We are a service company that fights fires at tank farms and warehouses, and we build our own field equipment.
We need a radio-controlled tracked firefighting robot that takes a hose and its jet to places where a crew can't stand.

1. 40 machines a year, at a production cost of about 35,000 US dollars each.
2. At most 1,100 mm wide, 1,800 mm long without the hose, and 600 kg. At least 150 mm of ground clearance between the tracks.
3. It drags 200 m of charged hose, which pulls 3 kN at the coupling. Without a hose it reaches 4 km/h, climbs a 30 degree ramp and stands there with the power off.
4. It turns on the spot on rubble. A 30 mm stone caught in the running gear must pass.
5. 48 V, to suit our 30 A chargers, with 8 kW of drive power for short pushes. Two hours of hose dragging at 0.5 m/s. Nothing that the crew regularly lifts out weighs over 25 kg.
6. Our hoses have 52 mm quarter-turn couplings on a G2 thread. Working pressure is 10 bar, proof 16 bar.
7. At least 1,000 L/min with 10 bar at the inlet, as a jet that reaches 40 m or as fog.
8. The jet is aimed by remote control, 120 degrees to each side and from 20 degrees down to 75 up. It keeps its aim without power, under a reaction of 1,100 N.
9. It bears 25 kW of radiant heat, also if its power fails while the hose is charged.
10. A stop on the machine, a stop on the handset, or one second without radio contact cuts the drives and shuts off the jet within 15 s.
11. IP66. Two recovery points at the rear, for 3 kN each.
12. Tracks are changed on site with hand tools.

Our shop cuts, folds, machines, welds and coats metal. Outside we can use foundries, forges, moulders, gear cutters, heat treaters, grinders, extruders and electronics assemblers.

## Design

**Hose pull and track drive**

The hose sizes the drives. 3 kN at the coupling is 1.5 kN a track. Twelve sprocket teeth at 72 mm pitch give a radius of 12 x 72 / 2π = 137.5 mm, so each sprocket needs 206 N m. The ramp asks less: 500 kg x 9.81 x sin 30° = 2.45 kN for both tracks. I choose a 4 kW, 48 V brushless motor (12.7 N m at 3,000 rpm) and a 32:1 reducer: 12.7 x 32 x 0.9 = 365 N m, at 4.9 km/h. Two motors make the 8 kW.

Where does the sprocket go? In place of an end wheel it would have half a turn of track round it. But the reducer reaches 98 mm below its axis, and as an end wheel the sprocket would have its axis 170 mm up, which leaves 72 mm of clearance where 150 is asked. So the sprocket sits high, 335 mm up, between two idlers. The price is a wrap of only 50 degrees. Two acetal shoes a side therefore follow the track over the sprocket, 4 mm above its lugs. The teeth are 25 mm high, so a slack track can't climb over them.

In-line motors lose too. Two of 246 mm leave 68 mm of the hull's 560. Even a machine widened to the full 1,100 mm would have only some 87 mm a side for a two-stage reducer. I turn the motors lengthwise, on right-angle reducers.

The track's pull must stay off the reducer. At the motors' own peak, without the cap that protects the reducer, it is 730 / 0.1375 = 5.3 kN, about 6 kN with the track's tension. The sprocket shaft gets its own two taper roller bearings, in an aluminium housing bolted through the hull and an 8 mm doubler. The shaft is 42CrMo4; counting only the 35 mm left under its inner keyseat, 730 N m makes 87 MPa, where the steel, quenched and tempered, yields in shear at some 375.

**Hull**

The length limit lets packs, electronics and drives stand in a row, packs at the rear, so they needn't be stacked on each other and the monitor stays low. The hull is mild steel, 5 mm at the sides and rim and 4 mm at the floor and ends, laser-cut, folded and welded. An aluminium hull would save weight that the 600 kg limit doesn't ask for, and cost more in plate and welding. At 40 a year there is no press tool to pay for, so I keep to straight folds. A 4 mm aluminium cover on a foam gasket seals the hull, its screws in blind bosses. Above it a 3 mm aluminium deck acts as a heat shield.

Two hours of dragging take 1.5 kW at the tracks and some 0.33 kW of loss. One 48 V, 60 Ah pack (2.9 kWh) would last 1.6 hours; one of double size would weigh 44 kg, too much to lift. So there are two packs of 22 kg, lowered onto fixed plugs under their own lids.

**Running gear on rubble**

Each track runs on four road wheels in two rocking bogies and two idlers, between two 8 mm S355 frame plates on stub axles. Wheels and idlers are turned aluminium, with a gap for the track's guide horns. The front idler slides on a die spring of 274 N/mm: 12 mm of preload gives 3.3 kN, and after 22 mm more, at 9.3 kN, it meets a hard stop. I estimate that this frees 40 mm of track, enough for a stone to pass a wheel. A rigid screw tensioner would be cheaper, but the stone would then have to stretch the steel cord. The same slide, with its nuts run back, slackens the track for changing. The sprocket is laser-cut from 450 HB wear plate, which saves hardening.

**Water and aim**

The feed is DN50 stainless pipe, narrowing to 42 mm in the monitor. At 1,250 L/min the water runs there at 15 m/s, so every turn is a sweep. That decides the two castings: an aluminium gooseneck and a stainless tilt hub, each sand-cast round one core. The gear housings are milled from block, which spares their patterns. The nozzle's ring gap of 620 mm² passes 1,250 L/min at 6 bar (34.6 m/s, with a flow factor of 0.97). Crossed vanes behind the elbow take out swirl, for the sake of throw. A sleeve moved by a small actuator changes jet to fog.

The jet's line crosses both axes, so its reaction doesn't turn them. What's left is friction and, on tilt, the nozzle's weight. A 2.6 N m gearmotor through a 36:1 worm at 30% gives 28 N m. Spur gears would waste less, but need a brake on each axis; the worm's lead angle, under 5 degrees, holds the aim by itself. At 16 bar the water pushes each 50 mm swivel apart with 1.6 x 1,963 = 3.1 kN, which a 6010 bearing takes on pan (8 kN allowed) and a 6206 on tilt (5.6 kN).

The hose's pull must not reach the valve. The inlet nipple has two collars, clamped in a steel bracket on the hull's rim. The pull acts 42 mm above the bracket's foot, which is 126 N m; over the 7.5 mm from its screws to its edge, each M8 carries 8.4 kN, or 230 MPa; stainless screws of class 70 yield at 450.

For the heat, a 15 mm pipe is tapped off ahead of the valve and feeds six nozzles, 60 L/min in all. Taken from behind the valve, or pumped, it would stop with the power. 25 kW warms 1 kg/s by 6 K.

**Stops and wiring**

Stop button and radio each act on both channels of a safety relay. It drops the contactor, the spring-applied brakes and the monitor's supply, and the bought ball valve then shuts on its own capacitor. It takes 9 s, so as not to stop the water column at once. 8,000 W / 48 V = 167 A, and a tenth more for the motors' losses, runs in 35 mm² cable. Our own board drives the monitor and fuses each branch. Cables above the deck are silicone in glass-fibre sleeves, plugged into sealed sockets and hung in loops across pan and tilt.

**Assembly and service**

The hull is welded and coated first. Reducers and motors go in from above, the bearing housings from outside, then frames, wheels and tracks. The tray of electronics follows, then cover and deck. The monitor is built aside on its truss and lowered on with the pipes. To change a track, the side plate and shoes come off and the two tension nuts are run back.

**Check against the brief**

- Cost: not costed. The folded steel hull, bought tracks and drives, and housings without patterns serve it. Quotes and shop hours must be added up before the series is ordered.
- Size: met. 993 of 1,100 mm over the side screws, 1,624 of 1,800 mm with the towing rings hanging, 180 mm of clearance for the 150 asked.
- Mass: about 500 kg by estimate; to be weighed.
- Hose pull: torque met, 206 of 365 N m. Grip needs a friction of 3.0 / 4.9 = 0.61, to be tested on wet ground; if the tracks slip, ballast up to the 600 kg allowed lowers that to 3.0 / 5.9 = 0.51. The pull, 590 mm up, also tips the machine back: its centre of mass must lie 0.36 m ahead of the rear idlers, or 0.61 m with the full jet aimed ahead and 25 degrees down. So the two aren't combined: the control board lets the tracks pull ahead only with the valve shut, and keeps it shut until the machine has backed off to slacken the hose. How far is to be found by trial with 200 m of charged hose. The lock may go only if the centre of mass is measured to lie well beyond 0.61 m. 0.36 m is bare balance, so ballast in the nose must add a margin if the measurement shows none.
- Speed: met, 4.9 km/h for 4.
- Ramp: torque met, and the brakes could hold 2 x 20 x 32 / 0.1375 = 9.3 kN, of which the reducers' listed 450 N m allow 2 x 450 / 0.1375 = 6.5 kN, where the ramp asks 2.45; grip to be tested.
- Rubble and stone: at a friction of 1, with the weight spread evenly, turning on the spot takes 4.9 x 1.02 / 4 / 0.78 = 1.6 kN a track, or 220 of 365 N m; on rubble it is to be tested. So is the stone's passage, but it is not met at the sprocket: a 30 mm stone can't pass there, as the shoes let the track rise only 4 mm. They must be sprung to give way to it, yet hold a slack track on the teeth at full torque, and the rim that they bear on must make room for them; travel and force are to be worked out, and a tooth may skip.
- 48 V and 8 kW: met for minutes only. There is no cooler, and thermistors cut the power back. The motors' peak of 730 N m exceeds the reducer's listed 450, and a broken reducer would cut a track off from its brake. So the motor controllers cap the torque at 450 N m, which is still above the 365 of full power. The cap stays unless the reducer's maker confirms a higher short-time rating.
- Endurance: to be tested; 2.5 hours by calculation with the 24 V converter at its full 480 W, but without the tracks' own rolling resistance. That is to be worked out: two hours leave 5.76 / 2 - 2.31 = 0.57 kW for it.
- Lifting and charging: met, 22 of 25 kg a pack and a 30 A socket.
- Hose coupling: met, 52 mm quarter-turn on a G2 thread. Pressure: every machine is to be tested at 16 bar.
- Flow: 1,250 L/min at an estimated 8.5 bar inlet; flow, throw and fog to be tested.
- Aim: met, 135 degrees each way and -30 to +90, where 120 and -20 to +75 are asked. Toward the deck's nose and wings the controller stops the jet at -25, as lower down it would hit the deck and the spray pipe.
- Holding and reaction: the worms lock by their lead angle; that they don't creep as the jet shakes is to be tested. If they do, each axis needs a brake after all. A 1.1 kN jet to the side, 25 degrees down, tips with 1.1 kN m against 4.9 x 0.48 = 2.4 kN m.
- Heat: the water suffices; its coverage is to be tested. Above 80 °C the wheels rely on retaining compound to hold their bearings.
- Stops: met by design, 0.5 s for a lost link and 9 s for the valve, 9.5 of the 15 s allowed.
- IP66: to be tested.
- Recovery: met, with 20 kN rings on a 10 mm backing plate. At 3 kN a ring, 1.5 kN x 17 mm bends each 6 mm strap foot with 73 of 235 MPa.
- Track change: hand tools suffice; to be tried on site.

**Open points**

The model that follows doesn't have these yet:
- Before release: the sprung shoes and their room in the rim, ballast if the measurement or the grip test calls for it, and a brake on pan and tilt if their worms creep.
- Before the series: the costing.

design.py (build123d, millimetres) builds the pieces and their assembly, and ends with product, the parts list, where each made piece names the folder of its shop programs. Its other words: bodies: what moves as one, the first standing still; joins: how the copies of a body hold; joints: a tree, each at 0 in the pose drawn; stops: copies that meet at the end of a range; couples: gears, screws, belts and cables; rolls: how it runs on the floor; springs: their two ends; cables: drawn only; order: each copy with the way it comes from, and how far; show: about six seconds of the product at work; along: threaded on before the wire is fixed; yearly: how many are made in a year; spec: the ratings, loads, sizes and flows of such a product; drives: what moves each axis; tools: tool points with their payload. Part 1 of 4:

FILE: design.py
"""Tracked firefighting robot: a welded steel hull on two rubber tracks, with a remote water monitor.

x points to the right, y forward, z up; y = 0 is the rear idlers' axle. Millimetres and degrees.
"""
import bisect
import functools
import itertools
import math
from contextlib import contextmanager

from build123d import *


# ---- Tracks and running gear
TRACK_X, TRACK_W, TRACK_PITCH, TRACK_LINKS = 390, 180, 72, 40
CARCASS, LUG_H, CORD = 22, 20, 10  # CORD: the pitch line's depth under the inner face
GROUND = CARCASS + LUG_H
HORN_H, HORN_IN, HORN_OUT, WINDOW_L, WINDOW_W = 25, 14, 30, 36, 20  # guide horns and drive windows
IDLER_R, FRONT_Y = 108, 1023
IDLER_Z = GROUND + IDLER_R
SPROCKET_Y, SPROCKET_Z, TEETH, SPROCKET_T = 720, 335, 12, 15
SPROCKET_R = TEETH * TRACK_PITCH / math.tau - CORD
TOOTH = [(-4, 15), (8, 14), (25, 10)]  # height and half width: at 13 degrees a flank doesn't lift the drive bar
HUB_CAP_D = 40
WHEEL_R, WHEEL_HALF, WHEEL_GAP, WHEEL_SEAT = 70, 54, 33, 37  # half widths from the track's middle
WHEEL_Z = GROUND + WHEEL_R
AXLE_D, AXLE_END_D = 25, 20
GRIP, SLIP, HUG, EASE = 0.01, 0.02, 0.02, 0.015  # bearing seats: a k5 shaft is so much over size, a g6 shaft under, an N7 bore under, an H7 bore over
HOT_HUG = 0.04  # a P7 bore: an aluminium wheel grips its bearings up to 80 C, and a retaining compound beyond
BOGIE_YS, BOGIE_Z, BOGIE_REACH, BOGIE_SWING, PEG_DROP, PEG_D = (268, 582), 155, 78, 10, 45, 13  # the peg is the head of an M8 screw
ARM_IN, FRAME_IN, FRAME_T = 56, 66, 8  # the arms and the frame plates are cut from one thickness
FRAME_OUT = FRAME_IN + FRAME_T
BEAM_YS, BEAM_Z, BEAM_D, BEAM_WALL, STUB_D = (268, 860), 222, 48.3, 4, 40
RECOIL, RELEASE, TAKE_UP = 22, 40, 15  # the front idler's slide: back on its spring, back with the nuts run off, and forward
BAR_T, BAR_Y, TAB_H = 12, FRONT_Y - 124, 20  # BAR_Y: the rear face of the fork's bar
ABUTMENT_T, ABUTMENT_Y, ABUTMENT_TAB, SEAT_T = 15, FRONT_Y - 284, 30, 5
CUP_D, CUP_L, CUP_FLOOR = 58, 77, 6
SPRING_D, SPRING_BORE, SPRING_FITTED, SPRING_FREE = 50, 25, 127, 139  # ISO 10243, 274 N/mm: 3.3 kN as set, 9.3 kN at its stop
SHOE_T, SHOE_GAP, SHOE_LEAD, SHOE_FLARE, SHOE_BACK = 15, 4, 45, 12, 65  # the hold-down: its gap over the lugs, its front lead-in, and how far ahead of the sprocket its back bears
SHOE_YS, SHOE_DROP, SHOE_EDGE, EAR_R, EAR_TAB = (530, 860), 37, 14, 13, 16  # its screws, how far under the rim and from its ends they lie, and the ears that take them
SKID_T, SKID, SKID_SCREWS = 15, [(742, 104), (742, 70), (770, 54), (880, 54), (900, 68), (880, 104)], [(y, 86) for y in (770, 815, 860)]
WASHER = (8.4, 24, 2)  # ISO 7093 M8: it spreads a screw's load on the acetal
STUB_END = TRACK_X + FRAME_OUT + 11
SKIN_X, SKIN_T = TRACK_X + TRACK_W / 2 + 8, 4  # the red side plates stand 5 clear of a track that has floated outboard
SPACER_L = SKIN_X - TRACK_X - FRAME_OUT
EAR_X = TRACK_X - SPACER_L / 2 - SHOE_T  # the ears' outer face
AXLE_PLAY, KEEPER = 0.4, (13, 35, 5)  # the front idler's axle stands so far out of each frame plate, under a DIN 6340 washer
SKIN_SCREWS = [(85, 175), (450, 230), (750, 230), (950, 195)]

# ---- Hull
HULL_X, SIDE_T, SHELL_T = 285, 5, 4
HULL_IN = HULL_X - SIDE_T
RIM_Z, RIM_T, FLOOR_Z, NOSE_Y, SEAM_Y = 535, 5, 180, 1290, 230
TAIL = [(-163, RIM_Z), (-243, 364), (-243, 334), (160, FLOOR_Z)]
NOSE = [(1030, FLOOR_Z), (NOSE_Y, 410), (NOSE_Y, RIM_Z)]
BUMPER_Y, BUMPER_Z = 1345, 410  # a tube that stands 40 ahead of the lamps and the camera
DOUBLER_T, DOUBLER = 8, [(80, -149), (140, -40), (140, 100), (90, RIM_Z - SPROCKET_Z)]  # its front half, from the sprocket's axis
TAIL_LEAN = math.degrees(math.atan2(TAIL[0][0] - TAIL[1][0], TAIL[0][1] - TAIL[1][1]))
TAIL_SCREWS = [((k - 2.5) * 57, -down) for down in (15, 91) for k in range(6)]  # across, and down the rear plate
CHARGE_AT, PANEL_D = (TAIL_SCREWS[4][0], -42), 22.5  # IEC 60947 panel holes
RING_X, RING_DOWN, RING_ROD, RING_W, RING_H, RING_CORNER = 217, 50, 14, 92, 104, 21
STRAP_W, STRAP_L, STRAP_FOOT, STRAP_H, STRAP_BOLTS = 58, 92, 6, 21, (15, 31)
BACKING_T = 10
SKIRT_FROM, SKIRT_TO, SKIRT_KNEE, SKIRT_DEEP = (HULL_X, -85), (468, 318), 240, (67, 59, 6)  # two plates, butt-welded at the knee; their depth at the root, there and at the tip
BULKHEAD_Y, SHELF_Z, GUIDE_Z, SHELF_FROM = 330, 300, 364, -45
PACK_X, PACK_Y, PACK = 142, 142, (164, 308, 280)
PLUG_Z, PLUG_SCREW, PLUG_NOSE = 454, 40, ((-28, 28), (25, 45), (38, 60))  # the nose: across, up, and back from the bulkhead
HANDLE_YS, HANDLE_W, HANDLE_DEEP, HANDLE_D = (40, 144), 124, 70, 20  # a well with a bar across it, in each end of a pack's top
STOP_AT, ISOLATOR_AT, STOP_Z, KEY_HOLE = (-100, -106), (-205, -104), 590, 48  # on the deck's tail, beside the inlet
TURRET_D, TURRET_SPIGOT, TURRET_BORE, STOP_BLOCK = 60, 57, 54, (40, 30, -54, -20)  # the bore takes a socket of 40.5 for the nut, and then the contact block
STEM_FOOT, STEM_FLAT, STEM_NOTCH, BARB = -28, 8.5, (-25, -22), 0.5  # the button's stem has two notched flats, which the block's latches catch
LAMP_X, LAMP_Z = 190, 475  # in the nose
CONTROLLER_Y, CONTROLLER_Z, CONTROLLER_H, CONTROLLER_FOOT, CONTROLLER_HOLES = 475, 445, 55, 7, (180, 110)
TRAY_Y, TRAY_Z, TRAY_T, TRAY, TRAY_HOLES = 478, 201, 8, (440, 256), (410, 226)
BOARD, BOARD_AT, BOARD_LIFT = (180, 100), (-168, 2), 10  # it lies lengthwise, under the left service lid
BOARD_HOLES = [(x, y) for x in (-85, 0, 85) for y in (-45, 45)]
SOCKET_Y, SOCKET_H, SOCKET_XS = 37, 8.5, (-60, -39, -18, 18, 39, 60)
SOCKETS = {**{name: (x, SOCKET_Y) for name, x in zip(("tilt", "sleeve", "pan", "valve", "beacon", "lamps"), SOCKET_XS)},
           **{name: (x, -SOCKET_Y) for name, x in zip(("supply", "stop", "left drive", "coil", "right drive", "radio"), (-74, *SOCKET_XS[1:]))}, "packs": (39, 5), "brakes": (60, 5)}
TRAY_UNITS = {"Radio": (110, 80, 150, 0), "Converter": (-72, -40, 130, 90), "Contactor": (20, -68, 76, 0), "Fuse holder": (162, -74, 100, 0), "Bus bar": (84, -45, 100, 90),
              "Safety relay": (1, 58, 110, 90), "Charge fuse": (172, -38, 64, 0), "Charge relay": (172, 5, 64, 0)}  # x, y, screw spacing, turn
CABLE_WINDOW, CABLE_WINDOW_AT, CABLE_WINDOW_R = (60, 106), (235, 452), 20  # in the bulkhead, each side

# ---- Cover, deck and lids
FOAM_T, FOAM_GAP, COVER_T = 6, 4, 4  # the gaskets are squeezed by a third
BOSS_D, BOSS_HEAD, BOSS_L = 16, 20, 20
COVER_Z = RIM_Z + RIM_T + FOAM_GAP + COVER_T  # its top
COVER_X, COVER_YS, HATCH_X, HATCH_YS, CROSS_BAR, END_ROWS = 282, (-161, 1286), 245, (-128, 1250), (300, 346), (-143, 1268)
DECK_Z, DECK_T, DECK_DROP, LIP_H, DECK_GAP, CHANNEL_X = 586, 3, 24, 18, 1.4, 42  # the feed pipe lies in the channel
DECK_EDGE = [(292, -174), (482, 330), (482, 800), (292, 1298)]  # the right half
DECK_SLOPES = [60, 110, 110, 358, 110, 110, 60, 104]  # how wide each sloping edge is, from the right rear one round
PILLAR_X, TRUSS_FEET = 263, 100
MONITOR_Y, MONITOR_Z = 730, 690
DECK_SCREWS = [(s * PILLAR_X, y) for s in (1, -1) for y in (-25, 190, 410)]
TRUSS_SCREWS = [(s * PILLAR_X, MONITOR_Y + y) for s in (1, -1) for y in (-TRUSS_FEET, TRUSS_FEET)]
COVER_SCREWS = [(s * x, y) for s in (1, -1) for x, y in [(PILLAR_X, y) for y in (980, 1125, *END_ROWS)] + [(88, END_ROWS[1])]]
BRACKET_T, BRACKET_FOOT, BRACKET_SCREWS = 15, 12, [(s * 55, END_ROWS[0]) for s in (1, -1)]
CLAMP_D, CLAMP_HALF, CLAMP_EAR, CLAMP_GAP, CLAMP_SCREW = 56, 41, 22, 0.5, 34.5  # each half stops short of the pipe's middle by the gap
LID, LID_T, LID_Z, LID_SCREW, PAD_T = (200, 376), 3, 591, 16, 12  # LID_SCREW: from the edges
LID_DEEP = LID_Z - LID_T - COVER_Z - FOAM_GAP
LID_TAB, FINGER_NOTCH = (12, 40), (34, 60)  # out from a lid's side, and along it
WING_PLUG, WING_PLUG_D = (345, 85), 16  # the space under the deck is flushed through these holes
SERVICE_LID, SERVICE_AT, SERVICE_HOLE = (140, 262), (172, 480), (118, 198)  # the board lifts out through the left one; the 48 V fuses lie under the right one
FRONT_LID, FRONT_AT, FRONT_HOLE = (200, 284), (142, 1104), (172, 216)  # they reach the motors, the brakes' release screws, the lamps and the camera
BEACON_AT = (230, 890)
BREATHER_AT = (-230, 890)
PORTS = {name: (32 * k, 877) for name, k in (("tilt", -2), ("aerial", -1), ("camera", 1), ("sleeve", 2), ("pan", 3), ("beacon", 4))} | {"valve": (48, 544)}  # sealed sockets in the cover
PORT_WINDOWS, PORT_ENDS = [((-100, 170), (850, 905)), ((-64, 64), (522, 566))], (-10, 50)  # fingers reach them through the deck; a socket's foot and its plug's tail
TRUSS_T, TRUSS_DEEP, TRUSS_TOP, TRUSS_SPAN = 4, 160, 105, 328
TRUSS_ARCH = ((-60, 36), 41)  # over the pipes: from left to right, and its height above the feet's bends
BOX, BOX_Y, BOX_Z, BOX_T, BOX_LID_SCREWS = (136, 230), 455, 696, 2, (104, 190)
BOX_SCREWS = [(s * 80, BOX_Y) for s in (1, -1)]

# ---- Track drive, in distances from the robot's middle
RATIO, MOTOR_X, MOTOR_Y = 32, 192, 110
PILOT_D, FLANGE_D, FLANGE_T, FLANGE_PCD = 90, 150, 14, 124
FLANGE_X = HULL_X + DOUBLER_T
PILOT_GROOVE = HULL_X + 1.5
CUP_XS, NOSE_X, HUB_X, HUB_L, HUB_PCD = (274, 330), 365, 366, 58, 104
HUB_END = HUB_X + HUB_L
SEAT_D, SEAL_D, SHAFT_IN_D, SHAFT_FROM = 45, 55, 40, 135
CONE_SEAT = SEAT_D + 0.025  # n5
CONE_RAMP, SEAL_RAMP = (SEAT_D - 1, 2), (SEAL_D - 4, 5)  # lead-ins, by first diameter and length: 14 degrees for the cones, 22 for the seal's lips (ISO 6194)
KEY_IN, KEY_OUT = (12, 8, 80, 195), (14, 9, 50, HUB_X + 28)  # DIN 6885 A: width, height, length, middle

# ---- Water
PIPE_D, PIPE_WALL, PIPE_Z, PIPE_BEND = 60.3, 2.9, 590, 51  # DN50
G2, G2_PITCH, NIPPLE_L, NIPPLE_IN = 59.6, 2.309, 45, 20  # ISO 228 G2
INLET_Y, INLET_L, VALVE_L = -215, 95, 120
FEED_L = BOX_Y - VALVE_L / 2 + NIPPLE_IN - NIPPLE_L - INLET_L - INLET_Y
LINK_Y = BOX_Y + VALVE_L / 2 - NIPPLE_IN + NIPPLE_L
LINK_L = MONITOR_Y - PIPE_BEND - LINK_Y
STRAINER_L, STRAINER_DS, STRAINER_SLOT, STRAINER_ROWS = 250, (49, 12), (2.5, 40), (24, 20, 16, 12, 8)  # a cone with so many slots in each row
HOSE_SECTIONS = 36
HOSE = [((0, -352, 590), 57, 57, 0), ((0, -376, 589), 57, 52, 0), ((0, -408, 570), 58, 18, 0), ((-2, -422, 516), 66, 8, 0), ((-28, -418, 464), 76, 8, 0),
        ((-67, -402, 405), 76, 8, 0), ((-98, -375, 338), 76, 8, 20), ((-106, -335, 268), 72, 8, 20), ((-110, -275, 185), 66, 8, 20), ((-128, -215, 100), 60, 8, 35),
        ((-180, -182, 38), 56, 8, 15), ((-236, -226, 31), 56, 8, 0), ((-289, -300, 30), 56, 8, 0), ((-318, -395, 30), 56, 8, 0)]  # middle, width, thickness, twist

# ---- Self-protection spray: 60 L/min by six nozzles, tapped ahead of the valve
SPRAY_D, SPRAY_WALL, SPRAY_BEND, SPRAY_LIFT = 15, 1.5, 40, 4  # the tube, its bends' radius, and the feet that it lies on
TAP_Y, TAP_R, TAP_ANGLE, TAP_SEAT, TAP_NUT = 354, 58, 145, 21, (27, 19, 36)  # the elbow inside the valve box: where its corner lies, where the tube ends in it, and its nut
JOG_YS, SPRAY_YS, TEE_Y, TEE_SEAT, TEE_L = (770, 850), (600, 1030), 1338, 12, 22  # where the pipe steps to the middle, the two nozzles on the deck, and the tee ahead of the nose
ARM_L, ARM_ANGLE, ARM_TAIL, ARM_LEAN, ARM_NOZZLE = 232, 50, 36, 30, 95  # each arm ends in a nozzle for a track, and carries one for the nose; both lean back
CLEAT_W, CLEAT_REACH, CLEAT_X, CLEAT_Y = 22, 58, 160, 922  # the feet: from the tube to the screw, and where they lie under the arms and under the pipe
STUB_SPIGOT, STUB_L, STUB_OUT, STUB_H, STANDPIPE_H = 10, 8, 12.5, 18, 54  # STUB_OUT: its shoulder, from the middle of the tube that it is set into
G14, G14_PITCH, G14_L = 13.16, 1.337, 10  # ISO 228 G1/4

# ---- Monitor, from the top of the truss on the pan axis
BORE, SWIVEL_D, GROOVE_W, GROOVE_DEEP = 42, 50, 2.8, 1.6  # O-rings of 2 mm cord
LIP_D, LIP_SEAT, LIP_W, LIP_HOLE = 55, 68, 8, 58  # the swivels' shaft seals
RACE, THRUST, TRUNNION, WORM_RACE = (50, 72, 12), (50, 80, 16), (30, 62, 16), (12, 32, 10)  # bore, outside and width of the 61910, 6010, 6206 and 6201
CLIP_D, CLIP_W, DOWEL_D, DOWEL_L, STOP_R, STOP_THREAD = 47, 2.15, 6, 16, 44, 9.6
FOOT_D, FOOT_PCD, PEDESTAL_H = 130, 112, 20
CASE_D, CASE_FLOOR, CASE_HOLE, CHAMBER_D, CASE_FACE, CASE_BACK, WEEP = 100, 6, 64, THRUST[1] - HUG, 46, 42, 4
TIE_R, TIE_ANGLE = 45, 55
TIES = [(sx * TIE_R * math.cos(math.radians(TIE_ANGLE)), sy * TIE_R * math.sin(math.radians(TIE_ANGLE))) for sx in (1, -1) for sy in (1, -1)]
MODULE, GEAR_TEETH, WORM_D, GEAR_W, GEAR_HUB, BACKLASH = 2, 36, 24, 16, 28, 0.15
GEAR_BORE, KEY_SMALL, KEY_DEEP = SWIVEL_D + 0.05, (4, 4, 22), 2.3  # the wheel slides over the bearing seat onto its key
LEAD, LEAD_ANGLE, CENTRES = math.pi * MODULE, math.degrees(math.atan(MODULE / WORM_D)), (MODULE * GEAR_TEETH + WORM_D) / 2
WORM_HALF, WORM_SPAN, MOTOR_SCREW, MOTOR_HALF, MOTOR_GROOVE, WORM_BLOCK = 18, 25, 21, 25, -42.5, CENTRES + 21  # WORM_SPAN: from the mesh to each bearing
WORM_SEAT, WORM_BORE, WORM_END = WORM_RACE[1] - 0.01, WORM_RACE[1] + EASE, WORM_SPAN + WORM_RACE[2]  # M7 for the far bearing, H7 from there to the mouth
PAN_RANGE, TILT_RANGE, ELEVATION = 135, (-30, 90), 15
RACE_Z = PEDESTAL_H + CASE_FLOOR
PAN_WORM_Z, THRUST_Z = RACE_Z + RACE[2] + GEAR_HUB / 2, RACE_Z + RACE[2] + GEAR_HUB
CASE_TOP, COVER_TOP, NECK_Z, BASE_Z, BASE_D, NOSE_L = 88, 97, 98, 105, 80, 8
NECK_PCD, NECK_ANGLES = 67, (45, 110, -110, -45)
NECK_WALL, BEND_Z, BEND_R, LOOP_X, LOOP_R, ELBOW_R = 5, 110, 34, 40, 36, 28  # the waterway's middle line: out to the right, back round the loop, and forward in the hub
TILT_Z = BEND_Z + BEND_R + 2 * LOOP_R
PAD_X, PAD_Z, PAD_D, PAD_FOOT, PAD_THREAD = -35, 129, 68, 18, 14  # where the tilt housing is bolted on
PAD_SCREWS, PAD_DOWELS = [(sy * 24, PAD_Z + dz) for sy in (1, -1) for dz in (-10, 10)], [(sy * 24, PAD_Z) for sy in (1, -1)]
SOCKET_X, SOCKET_D, BUSH_D, BUSH_END, SOCKET_GROOVE, SOCKET_END = 29, 66, 55, 37, 39, 47  # the tilt swivel's wet side, along x
SOCKET_BORE, SOCKET_ROOT = SWIVEL_D + 0.3, SWIVEL_D + 3.3
TILT_CASE_H, TILT_FLOOR, TILT_FOOT = 52, 11, TILT_Z - BASE_Z - 0.5
TILT_CASE_X, TILT_WORM_X = PAD_X - TILT_CASE_H, PAD_X - TILT_CASE_H / 2
TRUNNION_X, CAP_T, CAP_GROOVE = TILT_CASE_X - 10, 6, 2  # TRUNNION_X: the hub's left end
HUB_XS, HUB_R, HUB_FLAT, HUB_END_X = (PAD_X + 1, 27.5), 30, 36, SOCKET_END - 1
AERIAL_X, AERIAL_R = PAD_X - 6, 54
BARREL_SCREWS = [(sx * 22, sy * 20.5) for sx in (1, -1) for sy in (1, -1)]
BARREL_FLANGE, BARREL_D, BARREL_END, BARREL_THREAD, BARREL_GROOVE, BARREL_SPIGOT = (54, 52, 7), 52, 175, 48, HUB_FLAT - 5.5, 11
VANE_FROM, VANE_L, VANE_T, VANE_EAR, VANE_NOTCH = HUB_FLAT - BARREL_SPIGOT, 100, 2, 3, 2.3  # the ears lie in notches of the barrel's end
THREAD_FROM, SPIDER_AT, SPIDER_T = 210, 225, 8
NOZZLE_D, NOZZLE_FROM, NOZZLE_END, NOZZLE_GROOVE, SLEEVE_D, SLEEVE_FROM, SLEEVE_L, SLEEVE_PCD, STROKE = 60, 190, 296, 278, 76, 216, 108, 68, 20
GUIDE_YS, GUIDE_W, GUIDE_T = (219, 287), 4, 1.55  # the sleeve's guide rings
ACTUATOR_OUT, ACTUATOR_NOSE, LUG_T = 46, 13, 4  # it lies right of the barrel, out of the camera's view
BARREL_MINOR = 46.38  # M48 x 1.5
CAMERA_OUT, CAMERA, CAMERA_SCREWS = 72, (40, 36, 58), [(0, -25), (0, 25)]  # left of the barrel, it sees past the sleeve to where the jet lands

PITCHES = {3: 0.5, 4: 0.7, 5: 0.8, 6: 1, 8: 1.25, 10: 1.5, 12: 1.75}
TAP_DRILLS = {3: 2.5, 4: 3.3, 5: 4.2, 6: 5, 8: 6.8, 10: 8.5, 12: 10.2}
CUT = Mode.SUBTRACT
X, Y, Z = Vector(1, 0, 0), Vector(0, 1, 0), Vector(0, 0, 1)
FLIP = Rot(180, 0, 0)


# ======================================================================== Features
def polar(r, angle, centre=(0, 0)):
    return centre[0] + r * math.cos(math.radians(angle)), centre[1] + r * math.sin(math.radians(angle))


def circle_of(pcd, count, start=0):
    return [polar(pcd / 2, start + k * 360 / count) for k in range(count)]


def corners(dx, dy, centre=(0, 0)):
    return [(centre[0] + sx * dx / 2, centre[1] + sy * dy / 2) for sx in (1, -1) for sy in (1, -1)]


def rod(d, z0, z1, at=((0, 0),), on=Plane.XY, mode=Mode.ADD):
    """Round bosses, or holes, from z0 to z1 along the plane's normal."""
    with Locations(*[on.location * Pos(x, y, (z0 + z1) / 2) for x, y in at]):
        Cylinder(d / 2, abs(z1 - z0), mode=mode)


def block(xs, ys, zs, radius=0, mode=Mode.ADD):
    with BuildSketch(Plane.XY.offset(min(zs))) as plan:
        with Locations((sum(xs) / 2, sum(ys) / 2)):
            RectangleRounded(abs(xs[1] - xs[0]), abs(ys[1] - ys[0]), radius) if radius else Rectangle(abs(xs[1] - xs[0]), abs(ys[1] - ys[0]))
    extrude(plan.sketch, abs(zs[1] - zs[0]), mode=mode)


def drilled_depth(size, depth):
    return depth + 3 * PITCHES[size]


def tapped(size, depth, at, on):
    """Blind threads that go into the plane, against its normal."""
    rod(size, -depth, 0, at, on, CUT)
    rod(TAP_DRILLS[size], -drilled_depth(size, depth), 0, at, on, CUT)


def seat(d, depth, on, at=(0, 0), lead=1):
    """A bore that goes into the plane, against its normal, with a lead-in chamfer."""
    mouth = Plane(on.location * Pos(*at))
    revolve(mouth.location * turned(-depth, [(d, -lead), (d, 0, d + 2 * lead)], lead=0), Axis(mouth.origin, mouth.z_dir), mode=CUT)


def outline(points, radius=0):
    with BuildSketch() as shape:
        with BuildLine():
            Polyline(*points, close=True)
        make_face()
        if radius:
            fillet(shape.vertices(), radius)
    face = shape.sketch.face()
    return face if face.normal_at().Z > 0 else -face


def tangents(circles):
    """For a band round circles (centre, radius), counter-clockwise: the direction of its normal as it leaves each."""
    pairs = zip(circles, circles[1:] + circles[:1])
    return [math.degrees(math.atan2(b[1] - a[1], b[0] - a[0]) - math.acos((ra - rb) / math.dist(a, b))) for (a, ra), (b, rb) in pairs]


def wrapped(circles, grow=0):
    """The face inside a band that is wrapped round circles."""
    angles = tangents(circles)
    with BuildSketch() as shape:
        with BuildLine():
            for k, (centre, r) in enumerate(circles):
                after, after_r = circles[(k + 1) % len(circles)]
                CenterArc(centre, r + grow, angles[k - 1], (angles[k] - angles[k - 1]) % 360)
                Line(polar(r + grow, angles[k], centre), polar(after_r + grow, angles[k], after))
        make_face()
    return shape.sketch.face()


def inset(points, by):
    """A convex, counter-clockwise outline with each edge moved in by its own amount."""
    lines = []
    for a, b, d in zip(points, points[1:] + points[:1], by):
        nx, ny = (a[1] - b[1]) / math.dist(a, b), (b[0] - a[0]) / math.dist(a, b)
        lines.append((nx, ny, nx * a[0] + ny * a[1] + d))
    return [((c * e - b * f) / (a * e - b * d), (a * f - c * d) / (a * e - b * d)) for (a, b, c), (d, e, f) in zip(lines[-1:] + lines, lines)]


def turned(start, outside, inside=(), lead=0.5):
    """Half section about z. outside, inside: (diameter, z where it ends), or (diameter, z, diameter there) for a cone; diameter 0 is solid. lead chamfers both ends."""
    def run(steps, way):
        points, z = [], start
        for d, end, *cone in steps:
            points += [(d / 2, z), ((cone or [d])[0] / 2, end)]
            z = end
        (r0, z0), (r1, z1) = points[0], points[-1]
        if lead and r0 and r0 == points[1][0]:
            points[:1] = [(r0 - way * lead, z0), (r0, z0 + lead)]
        if lead and r1 and r1 == points[-2][0]:
            points[-1:] = [(r1, z1 - lead), (r1 - way * lead, z1)]
        return [p for p, q in zip(points, [None] + points) if p != q]

    return Plane.XZ * outline(run(outside, 1) + run(inside or [(0, outside[-1][1])], -1)[::-1])


def o_groove(d, z, end, land=None):
    """Steps of a spigot that ends at end, with an O-ring's groove from z, for a bore of d."""
    return [(land or d - 0.1, z), (d - 2 * GROOVE_DEEP, z + GROOVE_W), (land or d - 0.1, end)]


def keyseat(key, z, shaft_d, deep):
    """A closed keyseat on the +y side of a shaft along z."""
    with BuildSketch(Plane((0, shaft_d / 2 - deep, z), x_dir=(0, 0, 1), z_dir=(0, 1, 0))) as slot:
        SlotOverall(key[2], key[0])
    extrude(slot.sketch, key[1], mode=CUT)


def bent_tube(points):
    """The spray's tube along straight runs, with a bend at each corner."""
    with BuildPart() as length:
        with BuildLine() as path:
            FilletPolyline(*points, radius=SPRAY_BEND)
        with BuildSketch(Plane(points[0], z_dir=points[1] - points[0])):
            Circle(SPRAY_D / 2)
            Circle(SPRAY_D / 2 - SPRAY_WALL, mode=CUT)
        sweep(path=path.wire())
    return length.part


def setback(angle, t, r):
    return (r + t) * math.tan(math.radians(abs(angle)) / 2)


def fold(on, a, b, angle, t, r):
    """Bends the sheet that lies left of the edge a-b, t thick on its plane. Gives the flange's plane: x along the bend from b, y outward."""
    edge = Plane(on.from_local_coords(b), x_dir=on.from_local_coords(a) - on.from_local_coords(b), z_dir=on.z_dir)
    lift, length = (t + r if angle > 0 else -r), math.dist(a, b)
    axis = Axis(edge.from_local_coords((0, 0, lift)), edge.x_dir * math.copysign(1, angle))
    revolve(edge.location * (Plane.XZ * outline([(0, 0), (length, 0), (length, t), (0, t)])), axis, abs(angle))
    return Plane(edge.location * Pos(0, 0, lift) * Rot(angle, 0, 0) * Pos(0, 0, -lift))


def leaf(on, points, t):
    extrude(on * outline(points), t, dir=on.z_dir)


def flange(on, a, b, angle, t, r, length, wing=0):
    """A bend with a plain flange of that flat length, which is wing wider than the bend at each end."""
    on, width = fold(on, a, b, angle, t, r), math.dist(a, b)
    leaf(on, [(-wing, 0), (width + wing, 0), (width + wing, length), (-wing, length)], t)
    return on


def strip(points, half, t, r):
    """A plate bent up along a line of outer corners (y, z). Its first leg lies on XY, from the origin along y."""
    heads = [math.degrees(math.atan2(b[1] - a[1], b[0] - a[0])) for a, b in zip(points, points[1:])]
    turns = [0] + [(b - a) % 360 for a, b in zip(heads, heads[1:])] + [0]
    legs = [math.dist(a, b) - setback(p, t, r) - setback(q, t, r) for a, b, p, q in zip(points, points[1:], turns, turns[1:])]
    on = Plane.XY.shift_origin((-half, 0, 0))
    leaf(on, [(0, 0), (2 * half, 0), (2 * half, legs[0]), (0, legs[0])], t)
    for before, turn, length in zip(legs, turns[1:], legs[1:]):
        on = flange(on, (2 * half, before), (0, before), turn, t, r, length)


def pan(size, depth, t, r):
    """An upturned folded box: its top's underside on XY, and four walls that reach depth below that and meet at the corners. Gives the walls' planes."""
    x, y, relief = size[0] / 2 - r - t, size[1] / 2 - r - t, 0.5
    block((-x, x), (-y, y), (0, t))
    edges = [((x, relief - y), (x, y - relief)), ((x - relief, y), (relief - x, y)), ((-x, y - relief), (-x, relief - y)), ((relief - x, -y), (x - relief, -y))]
    return [flange(Plane.XY, a, b, -90, t, r, depth - r, relief + r - 0.3) for a, b in edges]


# ======================================================================== Hull: S235, laser-cut, folded and MAG-welded
def deck_edge():
    return DECK_EDGE + [(-x, y) for x, y in DECK_EDGE[::-1]]


def rim_screws():
    return DECK_SCREWS + TRUSS_SCREWS + COVER_SCREWS + BRACKET_SCREWS


def lid_screws(holes, at):
    """For a lid on each side."""
    return [(s * at[0] + x, at[1] + y) for s in (1, -1) for x, y in holes]


LID_HOLES, SERVICE_LID_HOLES = corners(LID[0] - 2 * LID_SCREW, LID[1] - 2 * LID_SCREW), [(0, end * (SERVICE_LID[1] / 2 - LID_SCREW)) for end in (-1, 1)]
PACK_LID_REAR, PACK_LID_FRONT = [lid_screws([(x, y) for x, y in LID_HOLES if y * end > 0], (PACK_X, PACK_Y)) for end in (-1, 1)]
FRONT_LID_HOLES = corners(FRONT_LID[0] - 2 * LID_SCREW, FRONT_LID[1] - 2 * LID_SCREW)
SERVICE_SCREWS = lid_screws(SERVICE_LID_HOLES, SERVICE_AT) + lid_screws(FRONT_LID_HOLES, FRONT_AT)


def plug_screws():
    return [(s * PACK_X + x, PLUG_Z) for s in (1, -1) for x in (-PLUG_SCREW, PLUG_SCREW)]


def strap_bolts():
    return [p for s in (1, -1) for p in corners(2 * STRAP_BOLTS[0], 2 * STRAP_BOLTS[1], (s * RING_X, -RING_DOWN))]


def make_hull_side():
    with BuildPart() as side:
        with BuildSketch() as plan:
            add(outline(TAIL + NOSE))
            fillet([v for v in plan.vertices() if v.Y < RIM_Z - 1], 2 * SHELL_T)
            add(wrapped([((BUMPER_Y, BUMPER_Z), 36), ((NOSE_Y - 25, RIM_Z - 30), 20), ((NOSE_Y - 60, BUMPER_Z - 16), 20)]))  # the bumper's horn
        extrude(amount=SIDE_T)
        for d, at in [(PILOT_D + 1, [(SPROCKET_Y, SPROCKET_Z)]), (11, [(SPROCKET_Y + x, SPROCKET_Z + y) for x, y in circle_of(FLANGE_PCD, 6)]),
                      (BEAM_D + 0.3, [(y, BEAM_Z) for y in BEAM_YS] + [(BUMPER_Y, BUMPER_Z)]), (5, corners(*CONTROLLER_HOLES, (CONTROLLER_Y, CONTROLLER_Z)))]:
            rod(d, 0, SIDE_T, at, mode=CUT)
    return side.part


def doubler_blank():
    with BuildPart() as plate:
        extrude(outline(DOUBLER + [(-x, y) for x, y in DOUBLER[::-1]], 10), DOUBLER_T)
        rod(11, 0, DOUBLER_T, circle_of(FLANGE_PCD, 6), mode=CUT)
        rod(PILOT_D - 3, 0, DOUBLER_T, mode=CUT)
    return plate.part


def make_doubler():  # welded all round, it leads a final drive's 700 N m of overhang to the rim and the belly at some 80 MPa
    with BuildPart() as plate:
        add(doubler_blank())
        seat(PILOT_D, DOUBLER_T, Plane.XY.offset(DOUBLER_T))
    return plate.part


def make_rear_plate():
    with BuildPart() as plate:
        strip(TAIL + [(SEAM_Y, FLOOR_Z)], HULL_IN, SHELL_T, SHELL_T)
        rod(9, 0, SHELL_T, [(x, -y) for x, y in TAIL_SCREWS], mode=CUT)
        rod(11, 0, SHELL_T, [(x, -y) for x, y in strap_bolts()], mode=CUT)
        rod(PANEL_D, 0, SHELL_T, [(CHARGE_AT[0], -CHARGE_AT[1])], mode=CUT)
    return plate.part


def make_belly():
    with BuildPart() as belly:
        strip([(SEAM_Y, FLOOR_Z)] + NOSE, HULL_IN, SHELL_T, SHELL_T)
        rod(16.5, -1, SHELL_T + 1, [(x, LAMP_Z - FLOOR_Z) for x in (-LAMP_X, 0, LAMP_X)], Plane.XZ.offset(SEAM_Y - NOSE_Y), CUT)  # lamps and camera
    return belly.part


def make_rim():
    with BuildPart() as rim:
        extrude(outline(inset(deck_edge(), [DECK_T + 2] * 8), 4), RIM_T)
        for ys in zip(HATCH_YS, CROSS_BAR):
            block((-HATCH_X, HATCH_X), ys, (0, RIM_T), 8, CUT)
        rod(BOSS_D + 0.3, 0, RIM_T, rim_screws() + PACK_LID_FRONT, mode=CUT)
        with Locations([(s * (EAR_X - FRAME_T / 2), y) for s in (1, -1) for y in SHOE_YS]):
            Box(FRAME_T + 0.5, EAR_TAB + 0.5, 2 * RIM_T, mode=CUT)  # for the ears' tabs
    return rim.part


def make_shoe_ear():  # its tab is welded in the rim from above; it hangs clear of a track that is lifted off the teeth
    with BuildPart() as ear:
        with BuildSketch():
            Circle(EAR_R)
            Rectangle(2 * EAR_R, SHOE_DROP, align=(Align.CENTER, Align.MIN))
            Rectangle(EAR_TAB, SHOE_DROP + RIM_T - 1, align=(Align.CENTER, Align.MIN))
        extrude(amount=FRAME_T)
        rod(8, 0, FRAME_T, mode=CUT)
    return ear.part


def make_rim_boss():  # blind, so that no screw hole leads into the hull; its head sets the gasket's squeeze
    with BuildPart() as boss:
        revolve(turned(FOAM_GAP - BOSS_L, [(BOSS_D, 0), (BOSS_HEAD, FOAM_GAP)]), Axis.Z)
        tapped(8, 12, [(0, 0)], Plane.XY.offset(FOAM_GAP))
    return boss.part


def make_skirt():
    root, knee, _ = SKIRT_DEEP
    with BuildPart() as skirt:
        extrude(outline([(0, 0), (0, -root), (SKIRT_KNEE, -knee), (SKIRT_KNEE, 0)]), SHELL_T)
    return skirt.part


def make_skirt_tip():
    (_, knee, end), length = SKIRT_DEEP, round(math.dist(SKIRT_FROM, SKIRT_TO))
    with BuildPart() as tip:
        extrude(outline([(SKIRT_KNEE, 0), (SKIRT_KNEE, -knee), (length, -end), (length, 0)]), SHELL_T)
    return tip.part


def make_bulkhead():
    with BuildPart() as wall:
        block((-HULL_IN, HULL_IN), (FLOOR_Z + SHELL_T, RIM_Z), (0, SHELL_T))
        for s in (1, -1):
            block((s * PACK_X - 30, s * PACK_X + 30), (PLUG_Z - 26, PLUG_Z + 26), (0, SHELL_T), 10, CUT)  # the leads of a pack's plug
            block((s * 40, s * 240), (205, 275), (0, SHELL_T), 25, CUT)
        on_both_sides(CABLE_WINDOW, CABLE_WINDOW_AT, (0, SHELL_T), CABLE_WINDOW_R)
        rod(4, 0, SHELL_T, plug_screws(), mode=CUT)
    return wall.part


def make_pack_shelf():
    with BuildPart() as shelf:
        block((-HULL_IN, HULL_IN), (SHELF_FROM, BULKHEAD_Y), (0, SHELL_T))
        for s in (1, -1):
            block((s * PACK_X - 55, s * PACK_X + 55), (PACK_Y - 120, PACK_Y + 120), (0, SHELL_T), 30, CUT)
    return shelf.part


def make_pack_guide():
    x, y = PACK[0] / 2 + 1.5, PACK[1] / 2 + 1.5
    with BuildPart() as guide:
        block((-HULL_IN, HULL_IN), (SHELF_FROM, BULKHEAD_Y), (0, SHELL_T))
        for s in (1, -1):
            block((s * PACK_X - x, s * PACK_X + x), (PACK_Y - y, PACK_Y + y), (0, SHELL_T), 5, CUT)
    return guide.part


def tube(d, wall, z0, z1):
    with BuildPart() as length:
        rod(d, z0, z1)
        rod(d - 2 * wall, z0, z1, mode=CUT)
    return length.part


def make_cross_tube():
    return tube(BEAM_D, BEAM_WALL, -HULL_X, HULL_X)


def make_stub_axle():  # carries a track frame, and ends in M40 x 1.5
    face = TRACK_X + FRAME_OUT
    with BuildPart() as stub:
        revolve(turned(HULL_X - 50, [(STUB_D, HULL_X), (56, TRACK_X - FRAME_OUT), (STUB_D, face - 2), (STUB_D - 2.5, face + 1), (STUB_D, STUB_END)], lead=1), Axis.Z)
    return stub.part


def make_tray_boss():
    high = TRAY_Z - FLOOR_Z - SHELL_T
    with BuildPart() as boss:
        revolve(turned(0, [(20, high)]), Axis.Z)
        tapped(6, 10, [(0, 0)], Plane.XY.offset(high))
    return boss.part


def make_backing_plate():  # spreads the towing load inside the rear plate
    with BuildPart() as plate:
        block((-243, 243), (-106, -6), (0, BACKING_T), 4)
        rod(8, 0, BACKING_T, TAIL_SCREWS, mode=CUT)
        rod(10, 0, BACKING_T, strap_bolts(), mode=CUT)
        rod(PANEL_D, 0, BACKING_T, [CHARGE_AT], mode=CUT)
    return plate.part


def make_ring_strap():
    groove = RING_ROD / 2 + 1
    with BuildPart() as strap:
        block((-STRAP_W / 2, STRAP_W / 2), (-STRAP_L / 2, STRAP_L / 2), (0, STRAP_FOOT), 6)
        block((-STRAP_W / 2, STRAP_W / 2), (-14, 14), (0, STRAP_H))
        fillet(strap.edges().filter_by(Axis.X).group_by(Axis.Z)[-1], 8)
        block((-STRAP_W, STRAP_W), (-groove, groove), (0, RING_ROD + 1.2), mode=CUT)
        rod(11, 0, STRAP_FOOT, corners(2 * STRAP_BOLTS[0], 2 * STRAP_BOLTS[1]), mode=CUT)
    return strap.part


# ======================================================================== Cover, deck, lids, truss and valve box
def on_both_sides(size, at, zs, radius):
    """A window at each side of the middle."""
    for s in (1, -1):
        block((s * at[0] - size[0] / 2, s * at[0] + size[0] / 2), (at[1] - size[1] / 2, at[1] + size[1] / 2), zs, radius, CUT)


def make_cover_gasket():  # a band along the screws, with an eye round each boss
    (rear, front), half = END_ROWS, 8
    with BuildPart() as gasket:
        block((-PILLAR_X - half, PILLAR_X + half), (rear - half, front + half), (0, FOAM_T))
        block((half - PILLAR_X, PILLAR_X - half), (rear + half, front - half), (0, FOAM_T), mode=CUT)
        rod(BOSS_HEAD + 2 * half, 0, FOAM_T, rim_screws())
        rod(BOSS_HEAD + 0.5, 0, FOAM_T, rim_screws(), mode=CUT)
    return gasket.part


def make_cover():  # seals the hull under the deck
    with BuildPart() as cover:
        block((-COVER_X, COVER_X), COVER_YS, (0, COVER_T), 10)
        on_both_sides((PACK[0] + 8, PACK[1] + 8), (PACK_X, PACK_Y), (0, COVER_T), 8)
        on_both_sides(SERVICE_HOLE, SERVICE_AT, (0, COVER_T), 8)
        on_both_sides(FRONT_HOLE, FRONT_AT, (0, COVER_T), 12)
        rod(10, 0, COVER_T, rim_screws() + PACK_LID_FRONT, mode=CUT)
        rod(8.5, 0, COVER_T, PACK_LID_REAR + SERVICE_SCREWS + BOX_SCREWS, mode=CUT)
        rod(16, 0, COVER_T, [*PORTS.values(), BREATHER_AT], mode=CUT)
        rod(TURRET_SPIGOT + 0.3, 0, COVER_T, [STOP_AT], mode=CUT)
        rod(PANEL_D, 0, COVER_T, [ISOLATOR_AT], mode=CUT)
    return cover.part


def make_stop_turret():  # welded on the cover, it lifts the stop button through the deck
    high = STOP_Z - COVER_Z
    with BuildPart() as turret:
        revolve(turned(1 - COVER_T, [(TURRET_SPIGOT, 0), (TURRET_D, high)], [(TURRET_BORE, high - COVER_T), (PANEL_D, high)]), Axis.Z)
    return turret.part


def on_slope(k, x, y):
    """The upper face of the deck's sloping edge k, over x, y, in the deck's own coordinates."""
    a, b = Vector(deck_edge()[k]), Vector(deck_edge()[(k + 1) % 8])
    along, rise = (b - a).normalized(), DECK_DROP / DECK_SLOPES[k]
    inward = Z.cross(along)
    return Plane((x, y, DECK_T - DECK_DROP + rise * (Vector(x, y) - a).dot(inward)), x_dir=along, z_dir=Z - inward * rise)


def wing_holes():
    return [on_slope(0, *WING_PLUG), on_slope(6, -WING_PLUG[0], WING_PLUG[1])]


def on_nose(x, y):
    """The upper face of the deck's nose, over x, y: its own x to the right."""
    on = on_slope(3, x, y)
    return Plane(on.origin, x_dir=X, z_dir=on.z_dir)


def cleat_holes():
    """Where the spray's feet are screwed down, each with its y toward the tube."""
    return [Plane((CLEAT_REACH, CLEAT_Y, DECK_T), x_dir=Y, z_dir=Z)] + [Plane(on_nose(s * CLEAT_X, TEE_Y).location * Pos(0, -CLEAT_REACH)) for s in (1, -1)]


def make_deck():  # a sun and heat shield over the sealed cover; its hips stay open as drains
    """A flat top with eight sloping edges. The top's underside lies on XY."""
    t = r = DECK_T
    edge, slopes = deck_edge(), [math.degrees(math.atan2(DECK_DROP, w)) for w in DECK_SLOPES]
    top = inset(edge, DECK_SLOPES)
    flat = inset(top, [setback(a, t, r) for a in slopes])
    with BuildPart() as deck:
        extrude(outline(flat), t)
        for k, angle in enumerate(slopes):
            a, b = Vector(flat[k]), Vector(flat[(k + 1) % 8])
            along = (b - a).normalized()
            a, b = a + along * 4, b - along * 4
            on = fold(Plane.XY, (a.X, a.Y), (b.X, b.Y), -angle, t, r)
            run = math.hypot(DECK_DROP, DECK_SLOPES[k]) - setback(angle, t, r)
            hips = []
            for corner, inward in (((k + 1) % 8, 1), (k, -1)):
                p, q = on.to_local_coords(Vector(*top[corner], t)), on.to_local_coords(Vector(*edge[corner], t - DECK_DROP))
                lean = (q.X - p.X) / (q.Y - p.Y)
                hips.append([(p.X + lean * (y - p.Y) + inward * DECK_GAP * math.hypot(1, lean), y) for y in (0, run)])
            (start_b, end_b), (start_a, end_a) = hips
            leaf(on, [start_b, start_a, end_a, end_b], t)
        wide = PACK_X + LID[0] / 2 + 2
        block((-wide, wide), (PACK_Y - LID[1] / 2 - 2, PACK_Y + LID[1] / 2 + 2), (-1, t + 1), 5, CUT)
        on_both_sides((SERVICE_LID[0] + 4, SERVICE_LID[1] + 4), SERVICE_AT, (-1, t + 1), 5)
        block((-CHANNEL_X, CHANNEL_X), (-200, 0), (-60, t + 1), mode=CUT)
        block((-CHANNEL_X, CHANNEL_X), (0, MONITOR_Y + 45), (-1, t + 1), 10, CUT)
        rod(10, 0, t, DECK_SCREWS + TRUSS_SCREWS + BOX_SCREWS, mode=CUT)
        rod(12.5, 0, t, [BEACON_AT], mode=CUT)
        for xs, ys in PORT_WINDOWS:
            block(xs, ys, (-1, t + 1), 8, CUT)
        for size, at in ((LID, (PACK_X, PACK_Y)), (SERVICE_LID, SERVICE_AT)):
            on_both_sides((2 * FINGER_NOTCH[0], FINGER_NOTCH[1]), (at[0] + size[0] / 2, at[1]), (-1, t + 1), 12)
        with BuildSketch(*[on_nose(s * FRONT_AT[0], FRONT_AT[1]).offset(1) for s in (1, -1)]) as windows:
            RectangleRounded(FRONT_LID[0] + 4, FRONT_LID[1] + 5, 5)
        extrude(windows.sketch, -t - 2, mode=CUT)
        for d, on in [(TURRET_D + 5, on_slope(7, *STOP_AT)), (KEY_HOLE, on_slope(7, *ISOLATOR_AT))] + [(WING_PLUG_D, on) for on in wing_holes()] + [(8.7, on) for on in cleat_holes()]:
            rod(d, -t - 1, 1, on=on, mode=CUT)
    return deck.part


def make_deck_lip():  # welded under the deck's edge from the pipe's channel to the nose, it ties the slopes together
    with BuildPart() as lip:
        strip([(CHANNEL_X, DECK_EDGE[0][1]), *DECK_EDGE, (0, DECK_EDGE[-1][1])], LIP_H / 2, DECK_T, DECK_T)
    return lip.part


def folded_lid(size, holes):
    """The top with its two ends folded down, and a tab to lift it by. Its sides are welded in."""
    t = r = LID_T
    x, y = size[0] / 2, size[1] / 2 - r - t
    with BuildPart() as lid:
        block((-x, x), (-y, y), (0, t))
        block((0, x + LID_TAB[0]), (-LID_TAB[1] / 2, LID_TAB[1] / 2), (0, t), 6)
        for s in (1, -1):
            flange(Plane.XY, (s * x, s * y), (-s * x, s * y), -90, t, r, LID_DEEP - r)
        rod(9, 0, t, holes, mode=CUT)
    return lid.part


def lid_side(size):
    with BuildPart() as side:
        with BuildSketch() as plan:
            Rectangle(size[1] - 2 * LID_T, LID_DEEP, align=(Align.CENTER, Align.MAX))
            fillet(plan.vertices().group_by(Axis.Y)[-1], LID_T)
        extrude(amount=LID_T)
    return side.part


def make_lid():
    return folded_lid(LID, LID_HOLES)


def make_lid_side():
    return lid_side(LID)


def make_service_lid():
    return folded_lid(SERVICE_LID, SERVICE_LID_HOLES)


def make_service_side():
    return lid_side(SERVICE_LID)


def make_front_lid():
    return folded_lid(FRONT_LID, FRONT_LID_HOLES)


def make_front_side():
    return lid_side(FRONT_LID)


def lid_gasket(size):
    with BuildPart() as gasket:
        for grow, mode in ((3, Mode.ADD), (-6, CUT)):
            block((-size[0] / 2 - grow, size[0] / 2 + grow), (-size[1] / 2 - grow, size[1] / 2 + grow), (0, FOAM_T), 3, mode)
    return gasket.part


def make_lid_gasket():
    return lid_gasket(LID)


def make_service_gasket():
    return lid_gasket(SERVICE_LID)


def make_front_gasket():
    return lid_gasket(FRONT_LID)

def make_pack_pad():  # squeezed by a third, it holds the pack down with three times its weight
    with BuildPart() as pad:
        block((4 - PACK[0] / 2, PACK[0] / 2 - 4), (2 - HANDLE_YS[0], HANDLE_YS[0] - 2), (0, PAD_T), 10)
    return pad.part


def make_pipe_bracket():  # sits in the inlet nipple's groove, and leads the hose's pull into the hull
    high = PIPE_Z - COVER_Z
    with BuildPart() as bracket:
        with BuildSketch() as saddle:
            Rectangle(2 * CLAMP_HALF, high - CLAMP_GAP, align=(Align.CENTER, Align.MIN))
            Rectangle(140, BRACKET_FOOT, align=(Align.CENTER, Align.MIN))
            fillet([v for v in saddle.vertices() if abs(v.Y - BRACKET_FOOT) < 0.01 and abs(v.X) < CLAMP_HALF + 1], 6)
            with Locations((0, high)):
                Circle(CLAMP_D / 2, mode=CUT)
        extrude(amount=BRACKET_T)
        rod(9, -BRACKET_FOOT, 0, [(x, BRACKET_T / 2) for x, _ in BRACKET_SCREWS], Plane.XZ, CUT)
        tapped(6, 15, [(s * CLAMP_SCREW, 0) for s in (1, -1)], Plane((0, high - CLAMP_GAP, BRACKET_T / 2), x_dir=X, z_dir=Y))
    return bracket.part


def make_pipe_clamp():  # two screws draw it down on the nipple, which then can't turn with the coupling
    with BuildPart() as clamp:
        with BuildSketch():
            Circle(CLAMP_D / 2 + 8)
            Rectangle(2 * CLAMP_HALF, 2 * CLAMP_EAR)
            Circle(CLAMP_D / 2, mode=CUT)
            split(bisect_by=Plane.XZ.offset(-CLAMP_GAP), keep=Keep.BOTTOM)
        extrude(amount=BRACKET_T)
        rod(6.6, -CLAMP_EAR, 0, [(s * CLAMP_SCREW, BRACKET_T / 2) for s in (1, -1)], Plane.XZ, CUT)
    return clamp.part


def make_truss():
    """A hat section across the deck that carries the monitor. The top's underside lies on XY."""
    t = r = TRUSS_T
    half, leg, (arch, rise) = TRUSS_DEEP / 2 - r - t, MONITOR_Z - DECK_Z - 2 * (r + t), TRUSS_ARCH
    with BuildPart() as truss:
        block((-TRUSS_TOP, TRUSS_TOP), (-half, half), (0, t))
        rod(SWIVEL_D + 0.5, 0, t, mode=CUT)
        rod(9, 0, t, circle_of(FOOT_PCD, 4, 45), mode=CUT)
        for s in (1, -1):
            on = fold(Plane.XY, (s * TRUSS_TOP, s * half), (-s * TRUSS_TOP, s * half), -90, t, r)
            on = Plane(on.location * Pos(TRUSS_TOP, 0))
            jambs = dict(zip((-1, 1), sorted(s * x for x in arch)))
            right, left = [[(way * TRUSS_TOP, 0), (way * TRUSS_SPAN, leg - 10), (way * TRUSS_SPAN, leg), (jambs[way], leg), (jambs[way], leg - rise)] for way in (1, -1)]
            leaf(on, right + left[::-1], t)
            for way in (1, -1):
                extrude(on * outline([(way * 92, 30), (way * 262, leg - 13), (way * 92, leg - 13)], 4), t, dir=on.z_dir, mode=CUT)
                a, b = sorted((jambs[way], way * TRUSS_SPAN))
                flange(on, (b, leg), (a, leg), 90, t, r, 32)
        with BuildSketch(Plane.XY.offset(DECK_Z - MONITOR_Z)) as slots:  # the truss follows the length of the screwed pipe
            with Locations(corners(2 * PILLAR_X, 2 * TRUSS_FEET)):
                SlotOverall(15, 9, 90)
        extrude(slots.sketch, 3 * t, mode=CUT)
    return truss.part


def make_valve_box():
    t = r = BOX_T
    depth, wall = BOX_Z - t - DECK_Z - t - r, BOX[1] - 2 * (r + t) - 1
    with BuildPart() as box:
        walls = pan(BOX, depth, t, r)
        for on in walls[::2]:
            flange(on, (wall, depth - r), (0, depth - r), 90, t, r, 20)
        for on in walls[1::2]:
            middle = BOX[0] / 2 - r - t - 0.5
            extrude(on * outline([(middle - 34, depth - 37), (middle + 34, depth - 37), (middle + 34, depth + 9), (middle - 34, depth + 9)], 8), t, dir=on.z_dir, mode=CUT)
        block((-BOX[0], 0), (BOX[1] / 2 - t - 0.1, BOX[1]), (-depth - t, spray_line()[0].Z + SPRAY_D - BOX_Z), mode=CUT)  # the spray pipe leaves at the front
        block((-42, 42), (-80, 80), (0, t), 8, CUT)  # reaches the valve's hand override
        rod(8.7, 0, t, corners(*BOX_LID_SCREWS), mode=CUT)
        rod(9, -depth - 2 * t - r, -depth, [(x, 0) for x, _ in BOX_SCREWS], mode=CUT)
    return box.part


def make_box_lid():
    with BuildPart() as lid:
        pan((BOX[0] + 2 * BOX_T + 1, BOX[1] + 2 * BOX_T + 1), 16, BOX_T, BOX_T)
        rod(6.6, 0, BOX_T, corners(*BOX_LID_SCREWS), mode=CUT)
    return lid.part


# ======================================================================== Running gear, behind the side plates
def track_wheels():
    return [((0, IDLER_Z), IDLER_R), ((FRONT_Y, IDLER_Z), IDLER_R), ((SPROCKET_Y, SPROCKET_Z), SPROCKET_R)]


def wheel_ys():
    return [y + s * BOGIE_REACH for y in BOGIE_YS for s in (-1, 1)]


def frame_threads():
    return SKIN_SCREWS + SKID_SCREWS + [(y, BOGIE_Z - PEG_DROP) for y in BOGIE_YS]


def make_side_plate():
    low, raised = GROUND + 7, 105
    with BuildPart() as plate:
        extrude(wrapped(track_wheels(), -7), SKIN_T)
        extrude(outline([(30, low - 8), (820, low - 8), (640, raised), (210, raised)]), SKIN_T, mode=CUT)
        rod(9, 0, SKIN_T, SKIN_SCREWS, mode=CUT)
        rod(HUB_CAP_D, 0, SKIN_T, [(SPROCKET_Y, SPROCKET_Z)], mode=CUT)
    return plate.part


def make_plate_spacer():
    with BuildPart() as spacer:
        revolve(turned(0, [(22, SPACER_L)], [(9, SPACER_L)]), Axis.Z)
    return spacer.part


def shoe_screws():
    return [(y, RIM_Z - SHOE_DROP) for y in SHOE_YS]


def make_track_shoe():
    """A pair over each sprocket holds the track down all along its wrap: it can rise 4 mm on teeth of 25, however slack it is.
    Their backs bear on the rim, which takes the teeth's 1.2 kN of lift at the motors' uncapped peak with 95 MPa; their noses pass under the skirt."""
    centre, r, level = (SPROCKET_Y, SPROCKET_Z), SPROCKET_R + GROUND + SHOE_GAP, RIM_Z - SHOE_DROP
    _, front, rear = [angle % 360 for angle in tangents(track_wheels())]
    start, end = polar(r, front, centre), polar(r, rear, centre)
    nose, back, ahead = polar(SHOE_LEAD, front - 90 + SHOE_FLARE, start), SHOE_YS[0] - SHOE_EDGE, SHOE_YS[1] + SHOE_EDGE
    with BuildPart() as shoe:
        with BuildSketch() as plan:
            with BuildLine():
                CenterArc(centre, r, front, rear - front)
                Polyline(end, (back, level - SHOE_EDGE), (back, RIM_Z), (SPROCKET_Y + SHOE_BACK, RIM_Z), (ahead, level + 10), (ahead, nose[1]), nose, start)
            make_face()
            fillet([v for v in plan.vertices() if not back < v.X < ahead], 6)
        extrude(amount=SHOE_T, dir=Z)
        rod(9, 0, SHOE_T, shoe_screws(), mode=CUT)
    return shoe.part


def make_frame_plate():  # the sliding axle ties a pair's noses together: they take 6 kN sideways, where a pivot turn against a kerb gives 1.8
    low, slot, stub = 92, AXLE_END_D + 0.5, STUB_D + 0.3
    with BuildPart() as plate:
        with BuildSketch():
            add(wrapped([((0, IDLER_Z), 42), ((130, low + 20), 20), ((760, low + 20), 20), ((FRONT_Y + TAKE_UP, IDLER_Z), 42), ((BEAM_YS[1], BEAM_Z), 44), ((BEAM_YS[0], BEAM_Z), 44)]))
            (rear, z), _, (front, _) = SKID_SCREWS
            add(wrapped([((rear, z), 14), ((front, z), 14), ((front + 20, z + 34), 14), ((rear - 20, z + 34), 14)]))
            with Locations([(y, WHEEL_Z) for y in wheel_ys()]):
                Circle(32, mode=CUT)  # room for the axle bolts as the bogies rock
            with Locations((FRONT_Y + (TAKE_UP - RELEASE) / 2, IDLER_Z)):
                SlotOverall(RELEASE + TAKE_UP + slot, slot, mode=CUT)
            with Locations((BAR_Y + (BAR_T + TAKE_UP - RELEASE) / 2, IDLER_Z)):
                Rectangle(BAR_T + RELEASE + TAKE_UP + 4, TAB_H + 0.8, mode=CUT)
            with Locations((ABUTMENT_Y + ABUTMENT_T / 2, IDLER_Z)):
                Rectangle(ABUTMENT_T + 0.6, ABUTMENT_TAB + 0.6, mode=CUT)
            with Locations((ABUTMENT_Y + 65, IDLER_Z)):
                RectangleRounded(88, 56, 8, mode=CUT)  # the spanner reaches the tensioner's nuts, set or run back
            with Locations((SPROCKET_Y, SPROCKET_Z)):
                Circle(FLANGE_D / 2 + 5, mode=CUT)  # the final drive draws out over the frame
            with Locations((BEAM_YS[0], BEAM_Z)):
                SlotOverall(stub + 3, stub, mode=CUT)  # takes up what the welded hull strays
            with Locations((600, 220), (380, 200)):
                SlotOverall(90, 40, mode=CUT)
        extrude(amount=FRAME_T)
        for d, at in [(stub, [(BEAM_YS[1], BEAM_Z)]), (AXLE_END_D + 0.3, [(0, IDLER_Z)] + [(y, BOGIE_Z) for y in BOGIE_YS]), (8, frame_threads())]:
            rod(d, 0, FRAME_T, at, mode=CUT)
    return plate.part


def make_skid():  # where no wheel runs, it meets the track 28 mm before the horns could touch the tensioner
    with BuildPart() as skid:
        extrude(outline(SKID, 8), SKID_T)
        rod(9, 0, SKID_T, SKID_SCREWS, mode=CUT)
    return skid.part


def make_frame_spacer():
    return tube(BEAM_D, BEAM_WALL, -FRAME_IN, FRAME_IN)


def axle(half, end):
    """The bearings' inner rings stand still under their load, and slide on."""
    with BuildPart() as pin:
        revolve(turned(-end, [(AXLE_END_D, -half), (AXLE_D - SLIP, half), (AXLE_END_D, end)]), Axis.Z)
        for s in (1, -1):
            tapped(12, 27, [(0, 0)], Plane((0, 0, s * end), z_dir=(0, 0, s)))
    return pin.part


def make_frame_axle():  # the rear idlers and the bogies turn on it
    return axle(FRAME_IN, FRAME_OUT - 0.5)


def make_wheel_axle():
    return axle(ARM_IN, ARM_IN + FRAME_T - 0.5)


def make_sliding_axle():  # each frame plate slides between a shoulder and a washer, which is bolted tight on the axle's end
    return axle(FRAME_IN - AXLE_PLAY, FRAME_OUT + AXLE_PLAY)


def collar(to):
    with BuildPart() as ring:
        revolve(turned(WHEEL_SEAT + 15, [(32, to - 0.1)], [(AXLE_D + 0.2, to - 0.1)], 0.3), Axis.Z)
    return ring.part


def make_short_collar():
    return collar(ARM_IN)


def make_long_collar():
    return collar(FRAME_IN)


def make_bearing_sleeve():  # between a wheel's two inner rings
    with BuildPart() as sleeve:
        revolve(turned(-WHEEL_SEAT, [(31, WHEEL_SEAT)], [(AXLE_D + 0.5, WHEEL_SEAT)]), Axis.Z)
    return sleeve.part
